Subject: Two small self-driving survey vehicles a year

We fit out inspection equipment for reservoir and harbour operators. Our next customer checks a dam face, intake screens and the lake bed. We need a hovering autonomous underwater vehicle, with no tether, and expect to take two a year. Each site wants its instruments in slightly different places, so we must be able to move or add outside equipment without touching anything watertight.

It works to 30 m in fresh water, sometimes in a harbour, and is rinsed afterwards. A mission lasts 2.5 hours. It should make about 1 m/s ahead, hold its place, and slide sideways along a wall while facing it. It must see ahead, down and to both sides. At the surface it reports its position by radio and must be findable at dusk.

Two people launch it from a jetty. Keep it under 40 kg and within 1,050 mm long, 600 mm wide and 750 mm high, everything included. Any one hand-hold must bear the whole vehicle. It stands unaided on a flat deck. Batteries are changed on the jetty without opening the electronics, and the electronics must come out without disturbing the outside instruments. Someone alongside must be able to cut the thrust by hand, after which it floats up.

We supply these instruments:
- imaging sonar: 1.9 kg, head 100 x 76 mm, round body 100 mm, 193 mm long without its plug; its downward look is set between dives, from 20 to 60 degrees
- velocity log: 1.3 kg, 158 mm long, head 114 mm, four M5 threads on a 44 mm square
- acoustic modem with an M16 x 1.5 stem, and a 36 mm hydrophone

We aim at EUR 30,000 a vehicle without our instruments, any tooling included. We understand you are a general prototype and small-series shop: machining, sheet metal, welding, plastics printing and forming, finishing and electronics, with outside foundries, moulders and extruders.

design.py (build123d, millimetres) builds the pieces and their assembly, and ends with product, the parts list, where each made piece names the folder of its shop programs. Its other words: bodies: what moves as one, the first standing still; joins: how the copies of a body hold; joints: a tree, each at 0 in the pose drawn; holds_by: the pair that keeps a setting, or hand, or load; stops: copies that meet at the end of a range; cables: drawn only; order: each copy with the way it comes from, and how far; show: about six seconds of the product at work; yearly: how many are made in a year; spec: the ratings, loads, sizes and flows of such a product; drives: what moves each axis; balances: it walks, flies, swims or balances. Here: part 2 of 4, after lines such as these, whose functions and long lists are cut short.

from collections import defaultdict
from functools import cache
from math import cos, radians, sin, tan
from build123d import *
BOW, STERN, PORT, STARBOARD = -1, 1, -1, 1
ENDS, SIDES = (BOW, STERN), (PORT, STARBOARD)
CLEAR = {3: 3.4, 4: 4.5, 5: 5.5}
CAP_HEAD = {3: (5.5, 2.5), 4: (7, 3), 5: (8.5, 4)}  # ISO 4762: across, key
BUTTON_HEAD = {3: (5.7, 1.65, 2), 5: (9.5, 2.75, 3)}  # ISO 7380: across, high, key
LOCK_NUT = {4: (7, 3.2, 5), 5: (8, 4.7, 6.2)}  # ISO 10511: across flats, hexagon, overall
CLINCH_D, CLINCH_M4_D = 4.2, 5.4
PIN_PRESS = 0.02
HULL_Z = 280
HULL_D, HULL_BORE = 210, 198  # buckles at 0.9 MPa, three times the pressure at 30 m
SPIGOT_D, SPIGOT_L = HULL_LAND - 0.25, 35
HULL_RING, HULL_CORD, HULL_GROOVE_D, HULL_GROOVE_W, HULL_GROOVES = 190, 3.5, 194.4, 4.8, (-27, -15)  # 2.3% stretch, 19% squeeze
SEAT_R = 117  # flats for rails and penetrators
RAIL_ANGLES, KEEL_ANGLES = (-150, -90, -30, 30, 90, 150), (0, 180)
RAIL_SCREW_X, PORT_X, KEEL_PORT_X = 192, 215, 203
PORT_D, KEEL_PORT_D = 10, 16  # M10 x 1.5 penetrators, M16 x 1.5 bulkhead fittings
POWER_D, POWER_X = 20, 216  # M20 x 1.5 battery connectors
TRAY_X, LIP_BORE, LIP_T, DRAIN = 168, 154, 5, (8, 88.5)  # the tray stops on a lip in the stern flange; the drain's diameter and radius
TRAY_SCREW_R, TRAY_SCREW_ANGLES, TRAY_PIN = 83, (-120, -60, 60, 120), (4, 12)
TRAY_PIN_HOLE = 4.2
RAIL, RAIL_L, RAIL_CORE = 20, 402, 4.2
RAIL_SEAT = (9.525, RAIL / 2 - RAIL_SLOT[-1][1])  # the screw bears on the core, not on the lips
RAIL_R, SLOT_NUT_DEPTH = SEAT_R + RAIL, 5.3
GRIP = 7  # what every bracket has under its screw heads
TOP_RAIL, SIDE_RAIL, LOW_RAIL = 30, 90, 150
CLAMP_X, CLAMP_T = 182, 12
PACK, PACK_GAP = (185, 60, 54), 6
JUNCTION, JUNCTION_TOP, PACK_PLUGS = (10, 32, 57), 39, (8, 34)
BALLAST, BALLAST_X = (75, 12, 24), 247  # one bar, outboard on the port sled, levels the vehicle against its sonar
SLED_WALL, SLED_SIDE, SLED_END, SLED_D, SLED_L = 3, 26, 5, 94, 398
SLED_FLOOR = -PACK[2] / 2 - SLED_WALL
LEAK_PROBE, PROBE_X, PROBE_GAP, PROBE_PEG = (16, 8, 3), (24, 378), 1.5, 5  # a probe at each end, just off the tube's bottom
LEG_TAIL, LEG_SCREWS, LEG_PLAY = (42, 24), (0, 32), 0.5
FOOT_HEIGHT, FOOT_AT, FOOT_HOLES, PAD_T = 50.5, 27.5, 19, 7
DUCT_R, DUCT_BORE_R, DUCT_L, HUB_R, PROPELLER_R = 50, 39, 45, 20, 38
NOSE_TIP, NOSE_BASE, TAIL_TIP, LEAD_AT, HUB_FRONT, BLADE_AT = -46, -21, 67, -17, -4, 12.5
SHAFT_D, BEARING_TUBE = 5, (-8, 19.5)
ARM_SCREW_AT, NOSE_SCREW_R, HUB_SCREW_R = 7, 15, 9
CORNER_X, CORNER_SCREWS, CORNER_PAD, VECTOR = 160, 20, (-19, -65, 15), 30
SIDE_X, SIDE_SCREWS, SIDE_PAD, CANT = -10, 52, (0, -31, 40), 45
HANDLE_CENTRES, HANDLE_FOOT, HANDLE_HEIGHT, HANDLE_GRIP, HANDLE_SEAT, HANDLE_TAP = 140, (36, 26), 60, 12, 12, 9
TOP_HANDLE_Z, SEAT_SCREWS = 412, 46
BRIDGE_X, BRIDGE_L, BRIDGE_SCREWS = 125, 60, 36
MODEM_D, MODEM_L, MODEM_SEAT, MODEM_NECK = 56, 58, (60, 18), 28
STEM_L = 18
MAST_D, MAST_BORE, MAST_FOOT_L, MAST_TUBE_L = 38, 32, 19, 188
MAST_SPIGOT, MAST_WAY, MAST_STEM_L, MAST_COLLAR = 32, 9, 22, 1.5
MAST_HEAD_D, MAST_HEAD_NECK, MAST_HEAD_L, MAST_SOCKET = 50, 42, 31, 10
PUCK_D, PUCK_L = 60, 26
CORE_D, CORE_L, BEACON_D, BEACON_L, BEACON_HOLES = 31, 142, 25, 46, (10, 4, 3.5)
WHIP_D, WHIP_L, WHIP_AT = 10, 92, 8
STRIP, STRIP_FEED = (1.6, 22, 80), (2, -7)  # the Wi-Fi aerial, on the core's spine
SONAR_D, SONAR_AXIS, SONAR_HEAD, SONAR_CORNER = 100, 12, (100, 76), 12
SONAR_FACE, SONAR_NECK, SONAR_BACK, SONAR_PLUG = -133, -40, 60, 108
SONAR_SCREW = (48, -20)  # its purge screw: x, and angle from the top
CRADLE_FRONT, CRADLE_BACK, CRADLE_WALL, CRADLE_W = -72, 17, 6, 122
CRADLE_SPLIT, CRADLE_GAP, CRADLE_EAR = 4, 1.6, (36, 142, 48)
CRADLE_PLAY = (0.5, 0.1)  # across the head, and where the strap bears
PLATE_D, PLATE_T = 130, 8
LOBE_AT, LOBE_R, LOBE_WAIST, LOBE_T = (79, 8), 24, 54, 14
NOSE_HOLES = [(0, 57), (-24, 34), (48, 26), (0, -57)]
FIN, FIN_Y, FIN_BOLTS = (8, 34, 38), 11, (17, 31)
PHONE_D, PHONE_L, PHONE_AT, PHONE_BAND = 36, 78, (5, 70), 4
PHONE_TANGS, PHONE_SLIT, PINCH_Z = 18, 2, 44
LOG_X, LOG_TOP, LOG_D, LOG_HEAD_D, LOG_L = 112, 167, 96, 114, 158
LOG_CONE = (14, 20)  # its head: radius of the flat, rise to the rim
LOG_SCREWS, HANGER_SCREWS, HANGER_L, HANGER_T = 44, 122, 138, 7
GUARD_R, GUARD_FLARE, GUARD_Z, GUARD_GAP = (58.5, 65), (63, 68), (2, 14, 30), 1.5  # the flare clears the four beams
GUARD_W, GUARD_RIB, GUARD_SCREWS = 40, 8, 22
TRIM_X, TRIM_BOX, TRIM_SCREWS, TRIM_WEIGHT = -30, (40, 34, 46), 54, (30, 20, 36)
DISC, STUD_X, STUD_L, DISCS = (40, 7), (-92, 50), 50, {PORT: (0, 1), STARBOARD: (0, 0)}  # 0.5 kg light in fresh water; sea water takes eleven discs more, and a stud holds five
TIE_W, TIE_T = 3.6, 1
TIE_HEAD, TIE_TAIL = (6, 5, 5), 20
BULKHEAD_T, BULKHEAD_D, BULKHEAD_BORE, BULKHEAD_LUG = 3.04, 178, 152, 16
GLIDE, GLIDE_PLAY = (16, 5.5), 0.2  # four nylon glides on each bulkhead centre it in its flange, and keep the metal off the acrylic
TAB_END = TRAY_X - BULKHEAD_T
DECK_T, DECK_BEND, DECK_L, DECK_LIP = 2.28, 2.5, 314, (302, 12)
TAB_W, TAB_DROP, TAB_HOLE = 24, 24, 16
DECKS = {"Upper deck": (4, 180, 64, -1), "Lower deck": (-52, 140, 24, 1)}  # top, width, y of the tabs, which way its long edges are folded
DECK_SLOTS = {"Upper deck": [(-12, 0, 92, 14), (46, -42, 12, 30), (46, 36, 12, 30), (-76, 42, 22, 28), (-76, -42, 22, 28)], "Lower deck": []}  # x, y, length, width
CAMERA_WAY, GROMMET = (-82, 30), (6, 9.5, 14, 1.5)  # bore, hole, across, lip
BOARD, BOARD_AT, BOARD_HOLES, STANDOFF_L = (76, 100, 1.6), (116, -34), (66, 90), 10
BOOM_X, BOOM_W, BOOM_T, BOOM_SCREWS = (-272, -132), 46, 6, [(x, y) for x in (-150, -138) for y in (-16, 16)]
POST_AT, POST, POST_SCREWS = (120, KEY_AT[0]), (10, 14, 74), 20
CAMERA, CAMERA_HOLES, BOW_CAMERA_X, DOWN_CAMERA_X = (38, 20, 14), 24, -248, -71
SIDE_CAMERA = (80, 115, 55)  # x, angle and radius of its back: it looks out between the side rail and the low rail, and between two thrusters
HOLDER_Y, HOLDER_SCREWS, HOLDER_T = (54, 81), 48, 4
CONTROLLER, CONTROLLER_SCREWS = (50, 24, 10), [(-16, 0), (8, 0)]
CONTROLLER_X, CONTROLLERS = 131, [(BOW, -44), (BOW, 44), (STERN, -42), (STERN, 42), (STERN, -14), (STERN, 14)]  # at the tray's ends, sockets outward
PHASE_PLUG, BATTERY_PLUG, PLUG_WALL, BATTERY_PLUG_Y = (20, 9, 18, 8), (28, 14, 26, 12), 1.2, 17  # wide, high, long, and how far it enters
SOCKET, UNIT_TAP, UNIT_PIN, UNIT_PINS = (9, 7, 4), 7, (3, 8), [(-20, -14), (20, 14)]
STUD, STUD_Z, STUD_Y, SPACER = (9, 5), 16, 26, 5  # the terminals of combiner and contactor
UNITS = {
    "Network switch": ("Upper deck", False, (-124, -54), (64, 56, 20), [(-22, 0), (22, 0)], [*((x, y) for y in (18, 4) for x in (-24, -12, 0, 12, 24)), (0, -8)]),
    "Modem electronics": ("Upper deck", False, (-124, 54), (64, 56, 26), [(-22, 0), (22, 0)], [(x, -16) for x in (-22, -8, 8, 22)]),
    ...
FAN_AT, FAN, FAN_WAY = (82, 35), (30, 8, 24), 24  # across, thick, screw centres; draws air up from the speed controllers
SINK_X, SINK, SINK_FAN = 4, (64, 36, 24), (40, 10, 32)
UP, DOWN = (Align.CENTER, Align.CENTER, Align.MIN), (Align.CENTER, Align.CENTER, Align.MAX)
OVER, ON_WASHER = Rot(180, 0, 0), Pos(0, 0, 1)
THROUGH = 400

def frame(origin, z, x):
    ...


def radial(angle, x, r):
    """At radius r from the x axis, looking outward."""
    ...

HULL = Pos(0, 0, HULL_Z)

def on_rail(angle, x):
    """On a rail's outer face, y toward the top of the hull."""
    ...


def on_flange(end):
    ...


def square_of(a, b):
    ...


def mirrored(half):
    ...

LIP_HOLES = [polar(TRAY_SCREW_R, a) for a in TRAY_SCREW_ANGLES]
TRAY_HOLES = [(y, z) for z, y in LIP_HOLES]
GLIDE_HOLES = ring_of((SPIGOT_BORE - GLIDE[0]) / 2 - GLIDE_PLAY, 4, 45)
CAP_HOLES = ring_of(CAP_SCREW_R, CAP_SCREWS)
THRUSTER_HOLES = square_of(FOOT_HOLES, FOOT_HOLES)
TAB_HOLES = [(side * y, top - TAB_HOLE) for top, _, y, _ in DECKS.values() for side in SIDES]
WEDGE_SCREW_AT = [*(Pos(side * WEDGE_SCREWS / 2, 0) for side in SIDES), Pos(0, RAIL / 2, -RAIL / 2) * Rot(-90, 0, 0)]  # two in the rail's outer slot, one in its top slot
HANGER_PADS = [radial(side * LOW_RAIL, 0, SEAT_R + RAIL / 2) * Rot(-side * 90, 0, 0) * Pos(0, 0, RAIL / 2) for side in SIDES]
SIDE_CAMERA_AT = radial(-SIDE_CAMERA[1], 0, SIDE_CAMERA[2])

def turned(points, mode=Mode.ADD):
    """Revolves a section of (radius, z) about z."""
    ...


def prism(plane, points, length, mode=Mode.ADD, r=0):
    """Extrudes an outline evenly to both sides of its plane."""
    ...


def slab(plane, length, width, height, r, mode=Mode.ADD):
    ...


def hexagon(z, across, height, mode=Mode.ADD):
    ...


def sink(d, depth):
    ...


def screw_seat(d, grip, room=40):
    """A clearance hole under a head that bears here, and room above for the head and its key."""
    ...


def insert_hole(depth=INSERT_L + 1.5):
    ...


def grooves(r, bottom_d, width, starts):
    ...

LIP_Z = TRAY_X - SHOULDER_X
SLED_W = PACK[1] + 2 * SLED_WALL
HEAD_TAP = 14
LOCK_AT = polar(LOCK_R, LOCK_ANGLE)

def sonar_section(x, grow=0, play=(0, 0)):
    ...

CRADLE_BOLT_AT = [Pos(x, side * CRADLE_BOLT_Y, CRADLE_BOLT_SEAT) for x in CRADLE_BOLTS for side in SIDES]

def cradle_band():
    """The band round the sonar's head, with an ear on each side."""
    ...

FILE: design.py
@cache
def make_sonar_cradle():
    hood = SONAR_D / 2 + CRADLE_WALL + 1
    with BuildPart() as cradle:
        add(cradle_band())
        with BuildSketch(Plane.YZ.offset(SONAR_NECK)):
            with Locations((0, SONAR_AXIS)):
                Circle(hood)
            with Locations((0, SONAR_AXIS)):
                RectangleRounded(CRADLE_W, 52, 6)
        extrude(amount=CRADLE_BACK - SONAR_NECK)
        with Locations(Pos(SONAR_NECK, 0, SONAR_AXIS) * Rot(0, -90, 0)):
            Cone(hood, hood - 16, 16, align=UP)
        extrude(sonar_section(SONAR_NECK, play=CRADLE_PLAY), -20, mode=Mode.SUBTRACT)
        with BuildSketch(Plane.YZ.offset(SONAR_NECK - 0.2)):
            with Locations((0, SONAR_AXIS)):
                Circle(SONAR_D / 2 + 0.3)
                Rectangle(SONAR_D + 0.6, SONAR_D, align=(Align.CENTER, Align.MAX))
        extrude(amount=SONAR_D, mode=Mode.SUBTRACT)
        low, parting, back = -14, CRADLE_SPLIT + CRADLE_GAP / 2, CRADLE_FRONT + CRADLE_EAR[0] + 1
        prism(Plane.XZ, [(CRADLE_FRONT - 1, parting), (back, parting), (back + 10, low), (SONAR_D, low), (SONAR_D, -SONAR_D), (CRADLE_FRONT - 1, -SONAR_D)], THROUGH, Mode.SUBTRACT)
        with BuildSketch(Plane.XY.offset(SONAR_AXIS)):
            with Locations([(CRADLE_FRONT + 16, side * 32) for side in SIDES]):
                SlotOverall(20, 9)
        extrude(amount=SONAR_D, mode=Mode.SUBTRACT)
        with Locations(CRADLE_BOLT_AT):
            screw_seat(4, CRADLE_EAR[2])
        with Locations([Pos(x, side * CRADLE_W / 2, z) * Rot(-side * 90, 0, 0) for x, z in ((0, 0), LOCK_AT) for side in SIDES]):
            insert_hole(CRADLE_W / 2)  # right through the wall, into the sonar's bore
    return cradle.part


@cache
def make_sonar_strap():
    with BuildPart() as strap:
        add(cradle_band())
        split(bisect_by=Plane.XY.offset(CRADLE_SPLIT - CRADLE_GAP / 2), keep=Keep.BOTTOM)
        with BuildSketch(Plane.YZ.offset(SONAR_NECK - 0.2)):
            with Locations((0, SONAR_AXIS)):
                Circle(SONAR_D / 2 + 0.3)
        extrude(amount=CRADLE_WALL, mode=Mode.SUBTRACT)
    return strap.part


FIN_BOLT_AT, PINCH_BOLT_AT = ([Pos(PHONE_TANGS / 2, FIN_Y + side * FIN_BOLTS[0] / 2, z) * Rot(0, 90, 0) for side in SIDES] for z in (FIN_BOLTS[1], PINCH_Z))


@cache
def make_nose_plate():
    x, y = LOBE_AT
    with BuildPart() as plate:
        with BuildSketch() as lobes:
            Polygon(*mirrored([(0, y - LOBE_WAIST), (x + LOBE_R, y - 14), (x + LOBE_R, y + 14), (x - LOBE_R, y + 38)])[:-1], align=None)
            fillet(lobes.vertices().filter_by(lambda v: abs(v.X) > 1), 18)
        extrude(amount=LOBE_T)
        fillet(plate.edges().group_by(Axis.Z)[-1], 4)
        turned([(0, 0), (PLATE_D / 2, 0), (PLATE_D / 2, PLATE_T - 1.5), (PLATE_D / 2 - 1.5, PLATE_T), (0, PLATE_T)])
        slab(Plane.XY.shift_origin((14, FIN_Y - 6, 0)), 44, 50, LOBE_T + 6, 8)
        with Locations((0, FIN_Y, 0)):
            Box(*FIN, align=UP)
        slab(Plane.XY.shift_origin((17, FIN_Y + 9, 0)), 16, 12, FIN[2], 3, Mode.SUBTRACT)
        with Locations([Pos(x, y, PLATE_T) for x, y in CAP_HOLES]):
            screw_seat(5, PLATE_T)
        with Locations([(side * x, y + dy, LOBE_T) for side in SIDES for dy in (-13, 13)] + [(*at, LOBE_T) for at in NOSE_HOLES]):
            sink(4, LOBE_T)
        with Locations(FIN_BOLT_AT):
            sink(CLEAR[4], 2 * FIN[0])
    return plate.part


@cache
def make_hydrophone_clamp():
    """A slit band, pinched by two bolts; one of its tangs runs on to the nose plate's fin."""
    with BuildPart() as clamp:
        with BuildSketch(Plane.XZ.offset(-FIN_Y)):
            with Locations((FIN[0] / 2, FIN_BOLTS[1] - 6)):
                Rectangle((PHONE_TANGS - FIN[0]) / 2, PINCH_Z - FIN_BOLTS[1] + 6, align=Align.MIN)
            with Locations((0, PHONE_AT[1])):
                Circle(PHONE_D / 2 + PHONE_BAND)
                Rectangle(PHONE_TANGS, PHONE_AT[1] - FIN[2] - 1, align=(Align.CENTER, Align.MAX))
                Circle(PHONE_D / 2 + 0.05, mode=Mode.SUBTRACT)
                Rectangle(PHONE_SLIT, PHONE_AT[1], align=(Align.CENTER, Align.MAX), mode=Mode.SUBTRACT)
        extrude(amount=FIN[1] / 2, both=True)
        with Locations(FIN_BOLT_AT + PINCH_BOLT_AT):
            sink(CLEAR[4], PHONE_TANGS)
    return clamp.part


# ---------------------------------------------------------------- under the hull

@cache
def make_log_hanger():
    """A channel between the lower rails; the velocity log hangs from its web."""
    pad, web = HANGER_PADS[1], LOG_TOP - HULL_Z
    corner = lambda y, z: ((p := (pad * Pos(0, y, z)).position).Y, p.Z)
    with BuildPart() as hanger:
        prism(Plane.YZ, mirrored([corner(-9, 0), corner(20, 0)]), HANGER_L)
        split(bisect_by=Plane.XY.offset(web + HANGER_T), keep=Keep.BOTTOM)
        prism(Plane.YZ, mirrored([corner(-30, GRIP), corner(1, GRIP)]), HANGER_L, Mode.SUBTRACT)
        with Locations((0, 0, web)):
            sink(LOG_D + 1, LOG_L)
        with Locations([at * Pos(end * HANGER_SCREWS / 2, 0, GRIP) for at in HANGER_PADS for end in ENDS]):
            screw_seat(5, GRIP, 12)
        with Locations([(x, y, web + HANGER_T - 3) for x, y in square_of(LOG_SCREWS, LOG_SCREWS)]):
            screw_seat(5, HANGER_T)
    return hanger.part


GUARD_PADS = [HULL * radial(side * LOW_RAIL, 0, RAIL_R) for side in SIDES]


@cache
def make_log_guard():
    """A ring and a cross round the log's head, clear of its four beams. Two struts take a knock up to the low rails."""
    (inner, outer), (bottom, throat, top) = GUARD_R, GUARD_Z
    nose, head = LOG_TOP - LOG_L - GUARD_GAP, LOG_HEAD_D / 2
    corner = lambda y, z: ((p := (GUARD_PADS[1] * Pos(0, y, z)).position).Y, p.Z)
    root = corner(RAIL / 2, 0)
    with BuildPart() as guard:
        turned([(inner, throat), (outer, throat), (outer, root[1] - 2), (inner, root[1] - 2)])
        Box(GUARD_W, THROUGH, THROUGH, align=UP, mode=Mode.INTERSECT)
        turned([(GUARD_FLARE[0], bottom), (GUARD_FLARE[1] - 1, bottom), (GUARD_FLARE[1], bottom + 1), (GUARD_FLARE[1], top - 6), (outer, top), (inner, top), (inner, throat)])
        for plane in (Plane.XZ, Plane.YZ):
            prism(plane, mirrored([(outer, bottom), (outer, nose + LOG_CONE[1]), (head, nose + LOG_CONE[1]), (LOG_CONE[0], nose)]), GUARD_RIB)
        pad = [root, corner(-RAIL / 2, 0), corner(-RAIL / 2, GRIP + 3), (outer, root[1] - 30), (inner, root[1] - 30), (inner, root[1] - 1)]
        for side in SIDES:
            prism(Plane.YZ, [(side * y, z) for y, z in pad][::side], GUARD_W)
        with Locations([at * Pos(end * GUARD_SCREWS / 2, 0, GRIP) for at in GUARD_PADS for end in ENDS]):
            screw_seat(5, GRIP)
    return guard.part


@cache
def make_trim_holder():
    with BuildPart() as holder:
        slab(Plane.XY, *TRIM_BOX, 4)
        chamfer(holder.edges().group_by(Axis.Z)[-1], 2)
        slab(Plane.XY, TRIM_SCREWS + 16, RAIL, GRIP, 6)
        Box(TRIM_WEIGHT[0] + 0.4, TRIM_WEIGHT[1] + 0.4, TRIM_WEIGHT[2] + 1, align=UP, mode=Mode.SUBTRACT)
        with Locations([(side * TRIM_SCREWS / 2, 0, GRIP) for side in SIDES]):
            sink(CLEAR[5], GRIP)
    return holder.part


# ---------------------------------------------------------------- electronics tray

def fan_holes(size):
    return [(side * size[2] / 2, side * size[2] / 2) for side in SIDES]


BOARD_STANDOFFS = [(BOARD_AT[0] + x, BOARD_AT[1] + y) for x, y in square_of(*BOARD_HOLES)]
POST_HOLES = [(POST_AT[0] + end * POST_SCREWS / 2, POST_AT[1]) for end in ENDS]
FAN_SCREWS = [(FAN_AT[0] + x, FAN_AT[1] + y) for x, y in fan_holes(FAN)]
HOLDER_HOLES = [(SIDE_CAMERA[0] + end * HOLDER_SCREWS / 2, side * sum(HOLDER_Y) / 2) for side in SIDES for end in ENDS]
CONTROLLER_AT = [Pos(end * CONTROLLER_X, y) * Rot(0, 0, 180 * (end == BOW)) for end, y in CONTROLLERS]
DECK_PINS = {"Upper deck": [(UNITS["Attitude unit"][2][0] + x, y) for x, y in UNIT_PINS], "Lower deck": []}


def deck_holes(name):
    """(x, y, diameter) of the holes that are cut with a deck's blank."""
    holes = [(at[0] + x, at[1] + y, CLEAR[3]) for deck, _, at, _, screws, _ in UNITS.values() if deck == name for x, y in screws]
    if name == "Lower deck":
        holes += [(*tuple((at * Pos(screw)).position)[:2], CLEAR[3]) for at in CONTROLLER_AT for screw in CONTROLLER_SCREWS]
        return holes + [(DOWN_CAMERA_X, side * CAMERA_HOLES / 2, CLEAR[3]) for side in SIDES] + [(*CAMERA_WAY, GROMMET[1])]
    return holes + [(*FAN_AT, FAN_WAY)] + [(x, y, CLINCH_D) for x, y in BOARD_STANDOFFS + BOOM_SCREWS + POST_HOLES + FAN_SCREWS + HOLDER_HOLES]


def deck_flat(name):
    """Half the width between the two long bends."""
    return DECKS[name][1] / 2 - DECK_BEND - DECK_T


def deck_plan(name):
    with BuildSketch() as plan:
        RectangleRounded(DECK_L, 2 * deck_flat(name), 4)
        for x, y, length, width in DECK_SLOTS[name]:
            with Locations((x, y)):
                RectangleRounded(length, width, 4, mode=Mode.SUBTRACT)
        for x, y, d in deck_holes(name):
            with Locations((x, y)):
                Circle(d / 2, mode=Mode.SUBTRACT)
    return plan.sketch


def fold(plane, start, face, high, width, way=-1):
    """A flange of a deck, along the plane's x: it leaves the plate at 'start', and its outside stands at 'face'. way: 1 up, -1 down."""
    outside, inside = (0, -DECK_T)[::-way]
    with BuildSketch(plane) as section:
        Polygon((start, outside), (face, outside), (face, outside + way * high), (face - DECK_T, outside + way * high), (face - DECK_T, inside), (start, inside), align=None)
        fillet(section.vertices().sort_by_distance((face, outside, 0))[0], DECK_BEND + DECK_T)
        fillet(section.vertices().sort_by_distance((face - DECK_T, inside, 0))[0], DECK_BEND)
    extrude(section.sketch, width / 2, both=True)


def deck(name):
    """A plate with folded edges, and two tabs bent down at each end; z = 0 is its top."""
    _, width, y, way = DECKS[name]
    with BuildPart() as plate:
        extrude(deck_plan(name), -DECK_T)
        for side in SIDES:
            fold(Plane((0, 0, 0), (0, side, 0), (side, 0, 0)), deck_flat(name) - 1, width / 2, DECK_LIP[1], DECK_LIP[0], way)
            for end in ENDS:
                fold(Plane((0, side * y, 0), (end, 0, 0), (0, -end, 0)), DECK_L / 2, TAB_END, TAB_DROP, TAB_W)
        with Locations([Pos(end * TAB_END, side * y, -TAB_HOLE) * Rot(0, end * 90, 0) for end in ENDS for side in SIDES]):
            sink(CLINCH_D, DECK_T)
        for at in DECK_PINS[name]:
            with Locations(at):
                sink(UNIT_PIN[0] - PIN_PRESS, DECK_T)
    return plate.part


@cache
def make_upper_deck():
    return deck("Upper deck")


@cache
def make_lower_deck():
    return deck("Lower deck")


def bulkhead_plan():
    with BuildSketch() as plan:
        Circle(BULKHEAD_D / 2)
        Circle(BULKHEAD_BORE / 2, mode=Mode.SUBTRACT)
        for hole in TAB_HOLES:
            rim = Vector(hole).normalized() * (BULKHEAD_BORE / 2 + 2)
            SlotCenterPoint((Vector(hole) + rim) / 2, hole, BULKHEAD_LUG)
        fillet(plan.vertices().filter_by(lambda v: abs(Vector(v).length - BULKHEAD_BORE / 2) < 0.01 and abs(v.Y) > 0.01), 3)
        with Locations(TAB_HOLES):
            Circle(CLEAR[3] / 2, mode=Mode.SUBTRACT)
        with Locations(TRAY_HOLES):
            Circle(CLINCH_M4_D / 2, mode=Mode.SUBTRACT)
    return plan.sketch


@cache
def make_bulkhead():
    with BuildPart() as bulkhead:
        extrude(bulkhead_plan(), BULKHEAD_T)
        with Locations([(x, y, BULKHEAD_T) for x, y in GLIDE_HOLES]):
            sink(3, BULKHEAD_T)
        with Locations((0, TRAY_SCREW_R, BULKHEAD_T)):
            sink(TRAY_PIN_HOLE, BULKHEAD_T)
    return bulkhead.part


BOOM_HOLES = [(UNITS["GPS receiver"][2][0] + x, y) for x, y in UNITS["GPS receiver"][4]]
BOW_CAMERA_HOLES = [(BOW_CAMERA_X - CAMERA[1] / 2, side * CAMERA_HOLES / 2) for side in SIDES]


@cache
def make_camera_boom():
    """Reaches from the upper deck into the bow dome."""
    front, back = BOOM_X
    with BuildPart() as boom:
        slab(Plane.XY.shift_origin(((front + back) / 2, 0, 0)), back - front, BOOM_W, BOOM_T, 4)
        with Locations([(x, y, BOOM_T) for x, y in BOOM_SCREWS + BOOM_HOLES + BOW_CAMERA_HOLES]):
            sink(CLEAR[3], BOOM_T)
    return boom.part


HOLDER_SCREW_AT = [SIDE_CAMERA_AT * Pos(end * CAMERA_HOLES / 2, CAMERA[0] / 2 + HOLDER_T, CAMERA[1] / 2) * Rot(-90, 0, 0) for end in ENDS]


@cache
def make_camera_holder():
    """A wedge under the upper deck, which tilts a side camera down; z = 0 is the hull's axis."""
    top = DECKS["Upper deck"][0] - DECK_T
    back, front = ((SIDE_CAMERA_AT * Pos(0, CAMERA[0] / 2, z)).position for z in (0, CAMERA[1]))
    with BuildPart() as holder:
        prism(Plane.YZ, [(back.Y, back.Z), (-HOLDER_Y[0], top), (-HOLDER_Y[1], top), (front.Y, front.Z)], CAMERA[0])
        slab(Plane.XY.offset(top).shift_origin((0, -sum(HOLDER_Y) / 2, top)), HOLDER_SCREWS + 9, HOLDER_Y[1] - HOLDER_Y[0], -HOLDER_T, 4)
        with Locations(HOLDER_SCREW_AT):
            screw_seat(3, HOLDER_T)
        with Locations([(end * HOLDER_SCREWS / 2, -sum(HOLDER_Y) / 2, top) for end in ENDS]):
            sink(CLEAR[3], HOLDER_T)
    return holder.part


@cache
def make_reed_post():
    with BuildPart() as post:
        slab(Plane.XY, POST_SCREWS + 10, POST[1], BOOM_T, 3)
        Box(*POST, align=UP)
        with Locations([(end * POST_SCREWS / 2, 0, BOOM_T) for end in ENDS]):
            sink(CLEAR[3], BOOM_T)
    return post.part


@cache
def make_control_board():
    with BuildPart() as board:
        Box(*BOARD, align=UP)
        with Locations([(x, y, BOARD[2]) for x, y in square_of(*BOARD_HOLES)]):
            sink(3.2, BOARD[2])
    return board.part


# ---------------------------------------------------------------- the thruster as bought: z runs with the flow, the foot is on +x

QUARTERS = [Rot(0, 0, 90 * n) for n in range(4)]
ARM_SCREW_SPOTS = [turn * Pos(DUCT_R - 0.3, 0, ARM_SCREW_AT) * Rot(0, 90, 0) for turn in QUARTERS]
NOSE_SCREW_SPOTS = [Pos(0, side * NOSE_SCREW_R, NOSE_BASE - 4) * OVER for side in SIDES]
HUB_SCREW_SPOTS = [Pos(side * HUB_SCREW_R, 0, 28.5) for side in SIDES]
FOOT_THREADS = [((FOOT_HEIGHT, y, FOOT_AT + z), (FOOT_HEIGHT - 6.5, y, FOOT_AT + z)) for y, z in THRUSTER_HOLES]


def countersink():
    CounterSinkHole(1.5, 3.4, 6, 90)


@cache
def make_thruster_duct():
    with BuildPart() as duct:
        with BuildSketch(Plane.XZ):
            with BuildLine():
                ThreePointArc((DUCT_BORE_R, 13), (41, 5), (46, 0))
                ThreePointArc((46, 0), (49, 1), (DUCT_R, 4))
                Polyline((DUCT_R, 4), (DUCT_R, 13), (47.5, 20), (46.5, DUCT_L - 1), (45, DUCT_L))
                ThreePointArc((45, DUCT_L), (40.5, 39), (DUCT_BORE_R, 32))
                Line((DUCT_BORE_R, 32), (DUCT_BORE_R, 13))
            make_face()
            with BuildLine():
                Polyline((0, TAIL_TIP), (0, 41), (17, 41), (17, 29.5), (HUB_R, 29.5), (HUB_R, 40))
                ThreePointArc((HUB_R, 40), (13.5, 55), (0, TAIL_TIP))
            make_face()
        revolve(axis=Axis.Z)
        for turn in QUARTERS:
            prism(Plane(turn * Rot(0, 0, 45) * Rot(90, 0, 0)), [(18, 32), (41, 33), (45, 43), (18, 43)], 3)
        slab(Plane((FOOT_HEIGHT, 0, FOOT_AT), (0, 1, 0), (1, 0, 0)), FOOT_HOLES + 9, FOOT_HOLES + 9, -7, 4)
        with Locations([turn * Pos(40, 0, 0) for turn in QUARTERS]):
            Box(8, 8, 12, align=UP, mode=Mode.SUBTRACT)
        with Locations([Pos(mouth) * Rot(0, 90, 0) for mouth, _ in FOOT_THREADS]):
            sink(3, 6.5)
        with Locations(ARM_SCREW_SPOTS):
            countersink()
    return duct.part


@cache
def make_thruster_base():
    front, back = BEARING_TUBE
    with BuildPart() as base:
        turned([(3.5, front), (10, front), (10, NOSE_BASE), (HUB_R, NOSE_BASE), (HUB_R, HUB_FRONT - 1), (5, HUB_FRONT - 1), (5, back), (3.5, back)])
        for turn in QUARTERS:
            prism(Plane(turn * Rot(90, 0, 0)), [(19, -13), (40, 2.5), (40, 11), (22, -6), (19, -6)], 4)
        with Locations([turn * Pos(41.5, 0, 2.5) for turn in QUARTERS]):
            Box(5, 8, 9.5, align=UP)
        with Locations(ARM_SCREW_SPOTS):
            sink(3, 10)
        with Locations(NOSE_SCREW_SPOTS):
            sink(3, 13)
    return base.part


@cache
def make_thruster_nose():
    with BuildPart() as nose:
        with BuildSketch(Plane.XZ):
            with BuildLine():
                Polyline((HUB_R, NOSE_BASE - 3), (HUB_R, NOSE_BASE), (0, NOSE_BASE), (0, NOSE_TIP))
                ThreePointArc((0, NOSE_TIP), (14, NOSE_TIP + 8), (HUB_R, NOSE_BASE - 3))
            make_face()
        revolve(axis=Axis.Z)
        with Locations(NOSE_SCREW_SPOTS):
            screw_seat(3, 4)
    return nose.part


@cache
def make_thruster_stator():
    """Nine wound teeth on the bearing tube."""
    with BuildPart() as stator:
        with BuildSketch(Plane.XY.offset(HUB_FRONT + 2)):
            Circle(12)
            with PolarLocations(10.5, 9):
                Rectangle(7, 1.5, mode=Mode.SUBTRACT)
            Circle(5, mode=Mode.SUBTRACT)
        extrude(amount=20)
    return stator.part


@cache
def make_thruster_rotor():
    """Steel bell, twelve magnets and the shaft."""
    with BuildPart() as rotor:
        turned([(0, -15), (SHAFT_D / 2, -15), (SHAFT_D / 2, 20.4), (4.5, 20.4), (4.5, 22), (14.5, 22), (14.5, HUB_FRONT), (16, HUB_FRONT), (16, 26), (0, 26)])
        with Locations((0, 0, 8)):
            with PolarLocations(13.6, 12):
                Box(2.4, 5, 20)
        with Locations(HUB_SCREW_SPOTS):
            sink(3, 6.5)
    return rotor.part


@cache
def make_thruster_bearing():
    with BuildPart() as bearing:
        turned([(SHAFT_D / 2 + 0.03, -5), (3.5, -5), (3.5, 0), (4.5, 0), (4.5, 0.8), (SHAFT_D / 2 + 0.03, 0.8)])
    return bearing.part


@cache
def make_thruster_collar():
    with BuildPart() as collar:
        turned([(SHAFT_D / 2, -14), (5.5, -14), (5.5, -8.9), (SHAFT_D / 2, -8.9)])
    return collar.part


def propeller(hand):
    with BuildSketch() as blade:
        Circle(PROPELLER_R)
        Polygon((HUB_R - 2, -2), (PROPELLER_R + 1, -2.5), (PROPELLER_R + 1, 2.5), (HUB_R - 2, 2), align=None, mode=Mode.INTERSECT)
    with BuildPart() as screw:
        turned([(0, 26), (16, 26), (16, HUB_FRONT), (HUB_R, HUB_FRONT), (HUB_R, 28.5), (0, 28.5)])
        with Locations((0, 0, BLADE_AT)), PolarLocations(0, 3):
            add(Solid.extrude_linear_with_rotation(blade.sketch.face(), (0, 0, 0), (0, 0, 14), hand * 60))
        with Locations(HUB_SCREW_SPOTS):
            countersink()
    return screw.part


@cache
def make_propeller_right():
    return propeller(1)


@cache
def make_propeller_left():
    return propeller(-1)


# ---------------------------------------------------------------- bought instruments and fittings

@cache
def make_sonar():
    with BuildPart() as sonar:
        extrude(sonar_section(SONAR_NECK), CRADLE_FRONT - SONAR_NECK - 10)
        add(sonar_section(CRADLE_FRONT - 10))
        with BuildSketch(Plane.YZ.offset(SONAR_FACE)):
            with Locations((0, SONAR_AXIS + 4)):
                RectangleRounded(SONAR_HEAD[0] - 4, SONAR_HEAD[1] - 8, SONAR_CORNER)
        loft()
        fillet(sonar.edges().group_by(Axis.X)[0], 10)
        with Locations(Pos(SONAR_NECK, 0, SONAR_AXIS) * Rot(0, 90, 0)):
            Cylinder(SONAR_D / 2, SONAR_BACK - SONAR_NECK, align=UP)
        fillet(sonar.edges().group_by(Axis.X)[-1], 4)
        with Locations(Pos(SONAR_BACK, 0, SONAR_AXIS) * Rot(0, 90, 0)):
            Cylinder(7, SONAR_PLUG - SONAR_BACK, align=UP)
        with Locations(Pos(SONAR_PLUG - 10, 0, SONAR_AXIS) * Rot(0, 90, 0)):
            Cylinder(9, 36)
        with Locations((SONAR_PLUG, 0, SONAR_AXIS)):
            Cylinder(5.5, 16, align=DOWN)
        with Locations(Pos(0, 0, SONAR_AXIS) * radial(SONAR_SCREW[1], SONAR_SCREW[0], SONAR_D / 2)):
            sink(10, 3)
            Cylinder(4, 3, align=DOWN)
            hexagon(0, 4, -2, Mode.SUBTRACT)
    return sonar.part


LOG_THREADS = [((x, y, 0), (x, y, -9)) for x, y in square_of(LOG_SCREWS, LOG_SCREWS)]
LOG_PLUG = (-LOG_D / 2 - 26, 0, -54)  # below the way of the hanger's driver


@cache
def make_velocity_log():
    with BuildPart() as log:
        turned([(0, 0), (LOG_D / 2 - 2, 0), (LOG_D / 2, -2), (LOG_D / 2, 56 - LOG_L), (LOG_HEAD_D / 2, 47 - LOG_L), (LOG_HEAD_D / 2, LOG_CONE[1] - LOG_L), (LOG_CONE[0], -LOG_L), (0, -LOG_L)])
        with Locations([turn * Rot(0, 0, 45) * Pos(35, 0, 10 - LOG_L) * Rot(0, 155, 0) for turn in QUARTERS]):
            Cylinder(17, 4, mode=Mode.SUBTRACT)  # the four transducers
        with Locations(Pos(LOG_PLUG) * Rot(0, 90, 0)):
            Cylinder(9, 30, align=UP)
        with Locations([mouth for mouth, _ in LOG_THREADS]):
            sink(5, 9)
    return log.part


@cache
def make_modem_transducer():
    high = MODEM_SEAT[1]
    with BuildPart() as modem:
        turned([(0, -STEM_L), (KEEL_PORT_D / 2, -STEM_L), (KEEL_PORT_D / 2, 0), (MODEM_NECK / 2, 0), (MODEM_NECK / 2, high), (MODEM_D / 2, high), (MODEM_D / 2, high + MODEM_L), (0, high + MODEM_L)])
        fillet(modem.edges().group_by(Axis.Z)[-1], 4)
    return modem.part


@cache
def make_hydrophone():
    with BuildPart() as phone:
        Cylinder(PHONE_D / 2, PHONE_L)
        fillet(phone.edges().filter_by(GeomType.CIRCLE), 3)
        hexagon(PHONE_L / 2, 13, 6)
        Cylinder(5, PHONE_L / 2 + 14, align=UP)
    return phone.part


@cache
def make_gps_antenna():
    with BuildPart() as puck:
        Cylinder(PUCK_D / 2, PUCK_L, align=UP)
        fillet(puck.edges().filter_by(GeomType.CIRCLE), 1.5)
        Cylinder(3, HEAD_TAP - 2, align=DOWN)
    return puck.part


@cache
def make_beacon():
    with BuildPart() as beacon:
        turned([(MAST_WAY / 2, 0), (BEACON_D / 2, 0), (BEACON_D / 2, BEACON_L), (10, BEACON_L), (10, 6), (MAST_WAY / 2, 6)])
    return beacon.part


@cache
def make_radio_aerial():
    with BuildPart() as whip:
        Cylinder(WHIP_D / 2, WHIP_L, align=UP)
        fillet(whip.edges().group_by(Axis.Z)[-1], 3)
        Cylinder(3, 6, align=DOWN)
    return whip.part


@cache
def make_wi_fi_aerial():
    with BuildPart() as strip:
        Box(*STRIP, align=(Align.MIN, Align.CENTER, Align.MIN))
    return strip.part


FITTING_L, FITTING_STEM, GLAND_L, PLUG_R, PLUG_OUTLET = 24, 11, 16, 7.5, 20
POWER_BODY, POWER_FLATS, POWER_NOSE, POWER_BORE = (28, 14), (24, 5), (22, 12), 14.5  # the stem's bore takes two 10 mm2 tails and a signal pair
POWER_SLEEVE, POWER_BOOT, POWER_PLUG_L, ELBOW = 34, (22, 16), 70, (39, 36)  # the elbow's outlet: how high, how far


def fitting(d, stem, across, body_d, length, bore=0):
    """A threaded bulkhead fitting: stem, hexagon and round body."""
    with BuildPart() as part:
        turned([(bore / 2, -stem), (d / 2, -stem), (d / 2, 0), (body_d / 2, 0), (body_d / 2, length - 1.5), (body_d / 2 - 1.5, length), (bore / 2, length)])
        hexagon(0, across, 8)
        if bore:
            Cylinder(bore / 2, 2 * length, mode=Mode.SUBTRACT)
    return part.part


@cache
def make_penetrator():
    return fitting(PORT_D, STEM_L, 16, 14, GLAND_L, 6.6)


@cache
def make_thruster_socket():
    return fitting(PORT_D, STEM_L, 16, 13, GLAND_L)


@cache
def make_thruster_plug():
    with BuildPart() as plug:
        turned([(6.5, 11), (PLUG_R, 11), (PLUG_R, FITTING_L), (PLUG_R - 2, FITTING_L + 2), (0, FITTING_L + 2), (0, GLAND_L), (6.5, GLAND_L)])
    return plug.part


@cache
def make_power_connector():
    (body, high), (nose, length) = POWER_BODY, POWER_NOSE
    with BuildPart() as connector:
        turned([(0, 0), (POWER_BORE / 2, 0), (POWER_BORE / 2, -STEM_L), (POWER_D / 2, -STEM_L), (POWER_D / 2, 0), (body / 2, 0), (body / 2, high), (nose / 2, high), (nose / 2, high + length), (0, high + length)])
        with Locations([Rot(0, 0, 90 + 90 * side) * Pos(POWER_FLATS[0] / 2, 0, POWER_FLATS[1]) for side in SIDES]):
            Box(body, body, high, align=(Align.MIN, Align.CENTER, Align.MIN), mode=Mode.SUBTRACT)
    return connector.part


def power_plug(boot):
    """A locking sleeve, which screws onto the connector's nose, and the moulded boot above it."""
    (body, high), (nose, length) = POWER_BODY, POWER_NOSE
    turned([(0, high + length + 1), (nose / 2, high + length + 1), (nose / 2, high), (body / 2, high), (body / 2, POWER_SLEEVE - 4), (POWER_BOOT[0] / 2, POWER_SLEEVE), *boot])


@cache
def make_power_plug():
    with BuildPart() as plug:
        power_plug([(POWER_BOOT[1] / 2, POWER_PLUG_L), (0, POWER_PLUG_L)])
    return plug.part


@cache
def make_power_elbow():
    r, top = POWER_BOOT[0] / 2, ELBOW[0] + POWER_BOOT[0] / 2
    with BuildPart() as elbow:
        power_plug([(r, top - 2), (r - 2, top), (0, top)])
        with Locations(Pos(0, 0, ELBOW[0]) * Rot(0, 90, 0)):
            Cylinder(POWER_BOOT[1] / 2, ELBOW[1], align=UP)
    return elbow.part


@cache
def make_aerial_connector():
    return fitting(PORT_D, STEM_L, 16, 12, FITTING_L)


@cache
def make_spare_connector():
    """With its sealing cap on."""
    return fitting(PORT_D, STEM_L, 16, 14, FITTING_L)


@cache
def make_relief_valve():
    return fitting(PORT_D, FITTING_STEM, 16, 15, 20)


@cache
def make_vent_plug():
    return fitting(PORT_D, FITTING_STEM, 16, 12, 14)


SONAR_SOCKET_L = 56


@cache
def make_sonar_connector():
    return fitting(KEEL_PORT_D, STEM_L, 24, 22, SONAR_SOCKET_L)


@cache
def make_depth_sensor():
    return fitting(KEEL_PORT_D, STEM_L, 24, 20, 18)


@cache
def make_handle():
    inner, outer = (HANDLE_CENTRES - HANDLE_FOOT[0]) / 2, (HANDLE_CENTRES + HANDLE_FOOT[0]) / 2
    with BuildPart() as handle:
        with BuildSketch(Plane.XZ) as arch:
            with BuildLine():
                Polyline((inner, 0), (outer, 0), (outer - 2, 18))
                ThreePointArc((outer - 2, 18), (0, HANDLE_HEIGHT), (2 - outer, 18))
                Polyline((2 - outer, 18), (-outer, 0), (-inner, 0))
                ThreePointArc((-inner, 0), (0, HANDLE_HEIGHT - HANDLE_GRIP), (inner, 0))
            make_face()
            fillet(arch.vertices().group_by(Axis.Y)[-1], 12)
        extrude(amount=HANDLE_FOOT[1] / 2, both=True)
        fillet(handle.edges().filter_by(lambda e: e.center().Z > 1 and abs(e.center().Y) > 1), 4)
        with Locations([(side * HANDLE_CENTRES / 2, 0, HANDLE_SEAT) for side in SIDES]):
            sink(CLEAR[5], HANDLE_SEAT)
            Cylinder(6.5, HANDLE_HEIGHT, align=UP, mode=Mode.SUBTRACT)
    return handle.part


def block(size, r):
    with BuildPart() as part:
        slab(Plane.XY, *size, r)
    return part.part


@cache
def make_battery_pack():
    with BuildPart() as pack:
        Box(*PACK)
        fillet(pack.edges().filter_by(Axis.X), 3)
    return pack.part


@cache
def make_pack_strap():
    wide = SLED_W / 2
    with BuildPart() as strap:
        with BuildSketch(Plane.YZ):
            inside = Polygon(*mirrored([(wide, SLED_FLOOR), (wide, SLED_FLOOR + SLED_SIDE), (PACK[1] / 2, PACK[2] / 2)]), align=None)
            offset(amount=1.2)
            add(inside, mode=Mode.SUBTRACT)
        extrude(amount=10, both=True)
    return strap.part


@cache
def make_cable_tie(d):
    """Round a rail, and a cable on its +y flank."""
    half = RAIL / 2
    with BuildPart() as tie:
        with BuildSketch(Plane.YZ):
            inside = Polygon((-half, -half), (half, -half), (half + d, -d / 2), (half + d, d / 2), (half, half), (-half, half), align=None)
            offset(amount=TIE_T)
            add(inside, mode=Mode.SUBTRACT)
        extrude(amount=TIE_W / 2, both=True)
        with Locations((0, half - TIE_HEAD[1], half + TIE_T / 2)):
            Box(*TIE_HEAD, align=UP)
            Box(TIE_W, TIE_T, TIE_TAIL, align=UP)
    return tie.part


REED = (23, 12, 6)


@cache
def make_leak_probe():
    return block(LEAK_PROBE, 1)


@cache
def make_reed_switch():
    return block(REED, 1)


@cache
def make_trim_weight():
    return block(TRIM_WEIGHT, 2)


@cache
def make_ballast():
    return block(BALLAST, 1)


def keyed(plane, size, mode=Mode.ADD):
    """The nose of a plug, or its socket, behind that plane: one cut corner lets it in one way only."""
    wide, high = size[0] / 2 - PLUG_WALL, size[1] / 2 - PLUG_WALL
    with BuildSketch(plane) as outline:
        Polygon((-wide, -high), (wide, -high), (wide, 0), (wide - high, high), (-wide, high), align=None)
    extrude(outline.sketch, -size[3], mode=mode)


@cache
def make_keyed_plug(size):
    with BuildPart() as plug:
        slab(Plane.XY, *size[:3], 1.5)
        keyed(Plane.XY, size)
    return plug.part


PHASE_SOCKET = frame((CONTROLLER[0] / 2, 0, CONTROLLER[2] / 2), (1, 0, 0), (0, 1, 0))
BATTERY_SOCKETS = [frame((UNITS["Combiner"][3][0] / 2, side * BATTERY_PLUG_Y, STUD_Z), (1, 0, 0), (0, 1, 0)) for side in SIDES]
TERMINAL, POLE_Y = (4, 18, 8), 5  # a pair of screw terminals


@cache
def make_speed_controller():
    """Cased: the phases' socket at one end, the supply's terminals and the pulse lead's socket at the other."""
    with BuildPart() as controller:
        slab(Plane.XY, *CONTROLLER, 2)
        keyed(Plane(PHASE_SOCKET), PHASE_PLUG, Mode.SUBTRACT)
        with Locations((-(CONTROLLER[0] + TERMINAL[0]) / 2, 0, CONTROLLER[2] / 2)):
            Box(*TERMINAL)
        with Locations((SOCKET[0] - CONTROLLER[0] / 2, 0, CONTROLLER[2])):
            Box(*SOCKET, align=UP)
        with Locations([Pos(at) * OVER for at in CONTROLLER_SCREWS]):
            sink(3, UNIT_TAP)
    return controller.part


@cache
def make_pack_junction():
    """Takes the power connector's tails in screw terminals, and each pack's plug in a keyed socket."""
    with BuildPart() as junction:
        with Locations((0, 0, JUNCTION_TOP)):
            Box(*JUNCTION, align=(Align.MIN, Align.CENTER, Align.MAX))
        with Locations([(JUNCTION[0], side * PACK_PLUGS[0], PACK_PLUGS[1]) for side in SIDES]):
            Box(2, 15, 8, align=(Align.MIN, Align.CENTER, Align.CENTER))
    return junction.part

@cache
def make_fan(size):
    across, thick, _ = size
    with BuildPart() as fan:
        slab(Plane.XY, across, across, thick, 3)
        Cylinder(across / 2 - 1, thick, align=UP, mode=Mode.SUBTRACT)
        Cylinder(across / 4, thick, align=UP)
        Box(across - 1, 2, 1, align=UP)
        with Locations([Rot(0, 0, 72 * n) * Pos(across / 3, 0, thick / 2 + 0.5) * Rot(35, 0, 0) for n in range(5)]):
            Box(across / 4 - 1, across / 4 - 1, 0.8)
        with Locations([(x, y, thick) for x, y in fan_holes(size)]):
            sink(3.2, thick)
    return fan.part


CAMERA_THREADS = [*[((side * CAMERA_HOLES / 2, 0, 0), (side * CAMERA_HOLES / 2, 0, UNIT_TAP)) for side in SIDES],
                  *[((side * CAMERA_HOLES / 2, CAMERA[0] / 2, CAMERA[1] / 2), (side * CAMERA_HOLES / 2, CAMERA[0] / 2 - UNIT_TAP, CAMERA[1] / 2)) for side in SIDES]]


@cache
def make_camera():
    with BuildPart() as camera:
        slab(Plane.XY, CAMERA[0], CAMERA[0], CAMERA[1], 3)
        Cylinder(8, CAMERA[1] + CAMERA[2], align=UP)
        with Locations([Location(Plane(mouth, z_dir=Vector(mouth) - Vector(floor))) for mouth, floor in CAMERA_THREADS]):
            sink(3, UNIT_TAP)
    return camera.part


SINK_TOP = UNIT_TAP + 1 + SINK[2]
SINK_SCREWS = [(SINK_X + x, y, SINK_TOP) for x, y in fan_holes(SINK_FAN)]
BUS_STUD_X = 10


@cache
def make_unit(name):
    """A cased unit, or a computer: a board on spacers with a finned sink and a row of sockets."""
    _, _, _, (length, width, height), screws, sockets = UNITS[name]
    with BuildPart() as unit:
        if name.lower().endswith("computer"):
            with Locations(screws):
                Cylinder(3, UNIT_TAP + 2, align=UP)
            slab(Plane.XY.offset(UNIT_TAP + 1), length, width, 1.6, 3)
            with Locations((0, sockets[0][1], UNIT_TAP + 1)):
                Box(length - 4, SOCKET[1] + 4, height - UNIT_TAP - 1, align=UP)
            with Locations((SINK_X, 0, UNIT_TAP + 1)):
                Box(*SINK[:2], 8, align=UP)
                with GridLocations(6, 0, 11, 1):
                    Box(2, *SINK[1:], align=UP)
        elif name in ("Radio modem", "Combiner"):
            with Locations(screws):
                Cylinder(3, UNIT_TAP, align=UP)
            slab(Plane.XY.offset(SPACER), length, width, height - SPACER, 3)
        else:
            slab(Plane.XY, length, width, height, 3)
        if name == "Computer":
            with Locations(SINK_SCREWS):
                Cylinder(3.5, SINK[2], align=DOWN)
                sink(3, UNIT_TAP)
        if name == "Attitude unit":
            with Locations([Pos(at) * OVER for at in UNIT_PINS]):
                sink(UNIT_PIN[0] + 0.05, UNIT_TAP)
        if name == "Contactor":
            with Locations(Pos(0, 0, STUD_Z) * Rot(0, 90, 0)):
                Cylinder(STUD[0] / 2, length + 2 * STUD[1])
        if name == "Combiner":
            with Locations([Pos(-length / 2, y, STUD_Z) * Rot(0, -90, 0) for y in (-STUD_Y, 0, STUD_Y)]):
                Cylinder(STUD[0] / 2, STUD[1], align=UP)
            for at in BATTERY_SOCKETS:
                keyed(Plane(at), BATTERY_PLUG, Mode.SUBTRACT)
        if name == "Bus block":
            with Locations([(BUS_STUD_X, y, height) for y in (-STUD_Y, 0)]):
                Cylinder(STUD[0] / 2, 2 * STUD[1], align=UP)
            with Locations([(end * (length + TERMINAL[0]) / 2, y, CONTROLLER[2] / 2) for end, y in CONTROLLERS]):
                Box(*TERMINAL)
            with Locations((-BUS_STUD_X, 0, height)):
                with GridLocations(0, 18, 1, len(CONTROLLERS)):
                    Box(4, 11, 8, align=UP)  # the blade fuses
        for x, y in sockets:
            with Locations((x, y, height)):
                Box(*SOCKET, align=UP)
        with Locations([Pos(x, y) * OVER for x, y in screws]):
            sink(3, UNIT_TAP)
    return unit.part


# ---------------------------------------------------------------- standard parts

@cache
def make_cap_screw(d, length):
    across, key = CAP_HEAD[d]
    with BuildPart() as screw:
        turned([(0, -length), (d / 2, -length), (d / 2, 0), (across / 2, 0), (across / 2, 0.9 * d), (0.45 * across, d), (0, d)])
        hexagon(d, key, -0.55 * d, Mode.SUBTRACT)
    return screw.part


@cache
def make_button_screw(d, length):
    across, high, key = BUTTON_HEAD[d]
    with BuildPart() as screw:
        with BuildSketch(Plane.XZ):
            with BuildLine():
                Polyline((0.22 * across, high), (0, high), (0, -length), (d / 2, -length), (d / 2, 0), (across / 2, 0), (across / 2, 0.15 * high))
                RadiusArc((across / 2, 0.15 * high), (0.22 * across, high), -across / 2)
            make_face()
        revolve(axis=Axis.Z)
        hexagon(high, key, -0.7 * high, Mode.SUBTRACT)
    return screw.part


@cache
def make_countersunk_screw(length):
    with BuildPart() as screw:
        turned([(0, -length), (1.5, -length), (1.5, -1.9), (3.3, -0.1), (0, -0.1)])
        hexagon(0, 2, -1.5, Mode.SUBTRACT)
    return screw.part


@cache
def make_lock_nut(d):
    across, high, overall = LOCK_NUT[d]
    with BuildPart() as nut:
        hexagon(0, across, high)
        Cylinder(0.45 * across, overall, align=UP)
        Cylinder(d / 2, overall, align=UP, mode=Mode.SUBTRACT)
    return nut.part


@cache
def make_knurled_nut():
    with BuildPart() as nut:
        turned([(2.5, 0), (5, 0), (5, 6.5), (10, 6.5), (10, 11.5), (2.5, 11.5)])
    return nut.part


@cache
def make_slot_nut():
    with BuildPart() as nut:
        prism(Plane.YZ, mirrored([(3.1, -SLOT_NUT_DEPTH), (5, -3.4), (5, -1.8), (2.9, -1.8), (2.9, -0.8)]), 10)
        sink(5, 6)
    return nut.part


@cache
def make_bush(bore, d, bottom, top):
    """Washers, inserts, standoffs, pins and magnets."""
    with BuildPart() as bush:
        turned([(bore / 2, bottom), (d / 2, bottom), (d / 2, top), (bore / 2, top)])
    return bush.part


@cache
def make_grommet():
    bore, hole, across, lip = GROMMET
    with BuildPart() as grommet:
        turned([(bore / 2, -DECK_T - lip), (across / 2, -DECK_T - lip), *grooves(across / 2, hole, DECK_T, [-DECK_T]), (across / 2, lip), (bore / 2, lip)])
    return grommet.part


@cache
def make_clinch_nut(d, shank, across, high):
    with BuildPart() as nut:
        turned([(d / 2, -0.9), (shank / 2, -0.9), (shank / 2, 0), (across / 2, 0), (across / 2, high), (d / 2, high)])
    return nut.part


@cache
def make_o_ring(bore, cord):
    with BuildPart() as ring:
        Torus((bore + cord) / 2, cord / 2)
    return ring.part


# ---------------------------------------------------------------- where each copy goes, in the order of assembly

PLACES, JOINS = defaultdict(list), []


def names(piece):
    return [f"{piece}-{n + 1}" for n in range(len(PLACES[piece]))]


def last(piece, count=1):
    return names(piece)[-count:]


def way_of(at, way):
    return [round(v, 4) + 0 for v in (at * Pos(way)).position - at.position]


def put(piece, spots, way=(0, 0, 1), travel=50, join=None, **words):
    """Places copies, and gives the steps that bring them in along their own direction 'way'. join: the piece placed last that holds them, and how."""
    spots = [spots] if isinstance(spots, Location) else spots
    PLACES[piece] += spots
    steps = {}
    for name, at in zip(last(piece, len(spots)), spots):
        steps.setdefault(tuple(way_of(at, way)), []).append(name)
        if join:
            JOINS.append([name, *last(join[0]), join[1]])
    return [{"put": copies, "from": list(direction), "travel": travel, **words} for direction, copies in steps.items()]


def together(*parts):
    """The parts of a bought unit arrive as one."""
    return [{**parts[0][0], "put": [name for steps in parts for step in steps for name in step["put"]]}]


def group(name, steps, way, travel):
    return [{"group": name, "steps": steps}, {"put": ["@" + name], "from": list(way), "travel": travel}]


def bolted(at, xs):
    """The screws that hold a bracket to the slot nuts in its rail."""
    return put("Bracket screw", [at * Pos(x, 0, GRIP) for x in xs], travel=20)


def both(span):
    return (-span / 2, span / 2)


def deck_top(name):
    return HULL * Pos(0, 0, DECKS["Upper deck"][0] + BOOM_T if name == "Camera boom" else DECKS[name][0])


def unit_at(name):
    carrier, under, at = UNITS[name][:3]
    return deck_top(carrier) * Pos(at) * (Pos(0, 0, -DECK_T) * OVER if under else Pos())


def unit_steps(name):
    on_boom = UNITS[name][0] == "Camera boom"
    screws = [unit_at(name) * Pos(x, y, -BOOM_T if on_boom else -DECK_T) * OVER for x, y in UNITS[name][4]]
    return put(name, unit_at(name)) + put("Boom screw" if on_boom else "Tray screw", screws, travel=15)


def deck_steps(name):
    tabs = [deck_top(name) * Pos(end * (TAB_END - DECK_T), side * DECKS[name][2], -TAB_HOLE) * Rot(0, -end * 90, 0) for end in ENDS for side in SIDES]
    return put(name, deck_top(name)) + put("Clinch nut", tabs, travel=5, join=(name, "press"))


def lower_deck_steps():
    top = deck_top("Lower deck")
    camera = top * Pos(DOWN_CAMERA_X, 0, -DECK_T) * OVER * Rot(0, 0, 90)
    steps = deck_steps("Lower deck") + put("Grommet", top * Pos(CAMERA_WAY), travel=10)
    steps += put("Camera", camera) + put("Tray screw", [camera * Pos(x, 0, -DECK_T) * OVER for x in both(CAMERA_HOLES)], travel=15)
    for name in ("Gyro", "Converter", "Bus block"):
        steps += unit_steps(name)
    steps += put("Speed controller", [top * at for at in CONTROLLER_AT])
    return steps + put("Tray screw", [top * at * Pos(x, y, -DECK_T) * OVER for at in CONTROLLER_AT for x, y in CONTROLLER_SCREWS], travel=15)


def side_camera_steps(side):
    at = HULL * Pos(SIDE_CAMERA[0], 0) * Rot(0, 0, 180 * (side == STARBOARD))
    steps = put("Camera holder", at) + put("Camera", at * SIDE_CAMERA_AT, (0, -1, 0)) + put("Tray screw", [at * screw for screw in HOLDER_SCREW_AT], travel=25)
    ears = [deck_top("Upper deck") * Pos(x, y, -DECK_T - HOLDER_T) * OVER for x, y in HOLDER_HOLES if y * side > 0]
    return group(f"side camera {side}", steps, (0, 0, -1), 60) + put("Tray screw", ears, travel=15)


def upper_deck_steps():
    top = deck_top("Upper deck")
    under, computer = top * Pos(0, 0, -DECK_T), unit_at("Computer")
    board = under * Pos(*BOARD_AT, STANDOFF_L)
    steps = deck_steps("Upper deck")
    steps += put("Clinch nut", [*(under * Pos(at) * OVER for at in BOOM_SCREWS + POST_HOLES + FAN_SCREWS), *(top * Pos(at) for at in HOLDER_HOLES)], travel=5, join=("Upper deck", "press"))
    steps += put("Standoff", [under * Pos(at) for at in BOARD_STANDOFFS], (0, 0, -1), 12, join=("Upper deck", "press"))
    steps += put("Unit pin", [under * Pos(at) for at in DECK_PINS["Upper deck"]], travel=10, join=("Upper deck", "press"))
    steps += put("Reed post", top * Pos(POST_AT)) + put("Camera boom", top)
    steps += put("Boom screw", [top * Pos(x, y, BOOM_T) for x, y in BOOM_SCREWS + POST_HOLES], travel=15)
    for name in ("Contactor", "Combiner", "Attitude unit", "Network switch", "Modem electronics", "GPS receiver", "Computer", "Graphics computer", "Radio modem", "Wi-Fi unit"):
        steps += unit_steps(name)
    steps += side_camera_steps(PORT) + side_camera_steps(STARBOARD)
    steps += put("Control board", board) + put("Board screw", [board * Pos(x, y, BOARD[2]) for x, y in square_of(*BOARD_HOLES)], travel=15)
    steps += put("Fan", top * Pos(FAN_AT)) + put("Boom screw", [top * Pos(x, y, FAN[1]) for x, y in FAN_SCREWS], travel=15)
    steps += put("Computer fan", computer * Pos(SINK_X, 0, SINK_TOP)) + put("Fan screw", [computer * Pos(at) * Pos(0, 0, SINK_FAN[1]) for at in SINK_SCREWS], travel=20)
    steps += put("Reed switch", top * Pos(*POST_AT, POST[2]), join=("Reed post", "glue"))
    steps += put("Camera", top * frame((BOW_CAMERA_X, 0, -CAMERA[0] / 2), (-1, 0, 0), (0, -1, 0)), (0, -1, 0))
    return steps + put("Boom screw", [top * Pos(x, y, BOOM_T) for x, y in BOW_CAMERA_HOLES], travel=15)


def flange_steps(piece, end):
    at = on_flange(end)
    rings = [at * Pos(0, 0, z + HULL_GROOVE_W / 2) for z in HULL_GROOVES]
    return put(piece, at) + put("Hull O-ring", rings[1], (0, 0, -1)) + put("Hull O-ring", rings[0], (0, 0, -1))


def hull_steps():
    stern = on_flange(STERN)
    steps = flange_steps("Stern flange", STERN) + put("Tray pin", stern * Pos(TRAY_SCREW_R, 0, LIP_Z + LIP_T) * OVER, travel=40, join=("Stern flange", "press"))
    sump = stern * Pos(-(HULL_BORE - LEAK_PROBE[2]) / 2 + 1, 0, -SPIGOT_L - LEAK_PROBE[1] / 2) * Rot(0, 90, 0) * Rot(0, 0, 90)
    steps += put("Leak probe", sump, (0, -1, 0), join=("Stern flange", "glue")) + put("Hull tube", HULL * Rot(0, 90, 0), (0, 0, -1), 60)
    return steps + group("bow flange", flange_steps("Hull flange", BOW), (-1, 0, 0), 60)


def bulkhead_at(end):
    return frame((end * TAB_END, 0, HULL_Z), (end, 0, 0), (0, end, 0))


def bulkhead_steps(end):
    at = bulkhead_at(end)
    glides = [at * Pos(hole) * OVER for hole in GLIDE_HOLES]
    steps = put("Bulkhead", at)
    if end == STERN:
        steps += put("Bulkhead nut", [at * Pos(hole) * OVER for hole in TRAY_HOLES], travel=5, join=("Bulkhead", "press"))
    steps += put("Glide", glides, travel=10) + put("Tray screw", [glide * Pos(0, 0, GLIDE[1]) for glide in glides], travel=15)
    return group(f"bulkhead {end}", steps, (end, 0, 0), 130)


def tab_screws(end, name):
    return put("Tray screw", [bulkhead_at(end) * Pos(side * DECKS[name][2], DECKS[name][0] - TAB_HOLE, BULKHEAD_T) for side in SIDES], travel=15)


def tray_steps():
    """The tray is built and wired on the bench, slides in through the bow flange, and is screwed to the stern flange's lip. Then the flanges' tails are plugged in at its ends."""
    steps = group("upper deck", upper_deck_steps(), (0, 0, 1), 60) + bulkhead_steps(STERN) + tab_screws(STERN, "Upper deck")
    steps += group("lower deck", lower_deck_steps(), (0, 0, -1), 80) + tab_screws(STERN, "Lower deck")
    steps += bulkhead_steps(BOW) + tab_screws(BOW, "Lower deck") + tab_screws(BOW, "Upper deck")
    steps = group("tray", steps, (-1, 0, 0), 420) + put("Bulkhead screw", [on_flange(STERN) * Pos(x, y, LIP_Z + LIP_T) for x, y in LIP_HOLES], travel=70)
    for controller, name in zip(PLACES["Speed controller"], names("Speed controller")):
        steps += put("Phase plug", controller * PHASE_SOCKET, travel=80)
        JOINS.append([*last("Phase plug"), name, "press"])
    return steps + put("Battery plug", [unit_at("Combiner") * at for at in BATTERY_SOCKETS], travel=80, join=("Combiner", "press"))


LEG_NUTS = [end * (CLAMP_X - x) for end in ENDS for x in LEG_SCREWS]
SLOT_NUTS = {TOP_RAIL: [*both(SEAT_SCREWS), *(BRIDGE_X + x for x in both(BRIDGE_SCREWS))],
             SIDE_RAIL: [*(end * CORNER_X + x for end in ENDS for x in both(CORNER_SCREWS)), *(SIDE_X + x for x in both(SIDE_SCREWS))],
             LOW_RAIL: [*LEG_NUTS, *STUD_X, *(LOG_X + x for x in both(GUARD_SCREWS))]}


def wedges_at(side):
    return [on_rail(side * SIDE_RAIL, SIDE_X + x) for x in both(HANDLE_CENTRES)]


def rail_steps(angle):
    at = HULL * radial(angle, 0, RAIL_R)
    nuts = [at * Pos(x, 0) for x in SLOT_NUTS[abs(angle)] + [TRIM_X + x for x in both(TRIM_SCREWS)] * (angle == -LOW_RAIL)]
    if abs(angle) == LOW_RAIL:
        nuts += [HULL * HANGER_PADS[angle > 0] * Pos(LOG_X + x, 0) for x in both(HANGER_SCREWS)]
    if abs(angle) == SIDE_RAIL:
        nuts += [wedge * screw for wedge in wedges_at(angle // SIDE_RAIL) for screw in WEDGE_SCREW_AT]
    steps = put("Rail", at * Pos(0, 0, -RAIL / 2))
    for nut in sorted(nuts, key=lambda nut: nut.position.X):
        steps += put("Slot nut", nut, (way_of(nut, (1, 0, 0))[0], 0, 0), RAIL_L)
    steps = group(f"rail {angle}", steps, way_of(at, (0, 0, 1)), 30)
    return steps + put("Rail screw", [at * Pos(end * RAIL_SCREW_X, 0, -RAIL_SEAT[1]) for end in ENDS])


def port(end, angle):
    return HULL * radial(angle, end * (KEEL_PORT_X if angle in KEEL_ANGLES else PORT_X), SEAT_R)


THRUSTER_PORTS = [(BOW, -SIDE_RAIL), (BOW, SIDE_RAIL), (STERN, -SIDE_RAIL), (STERN, SIDE_RAIL), (STERN, -TOP_RAIL), (STERN, TOP_RAIL)]
POWER_PORTS = {side: HULL * radial(side * LOW_RAIL, POWER_X, SEAT_R) for side in SIDES}
MAST = port(STERN, 0)
MAST_HEAD_Z = MAST_FOOT_L + MAST_TUBE_L - MAST_SOCKET
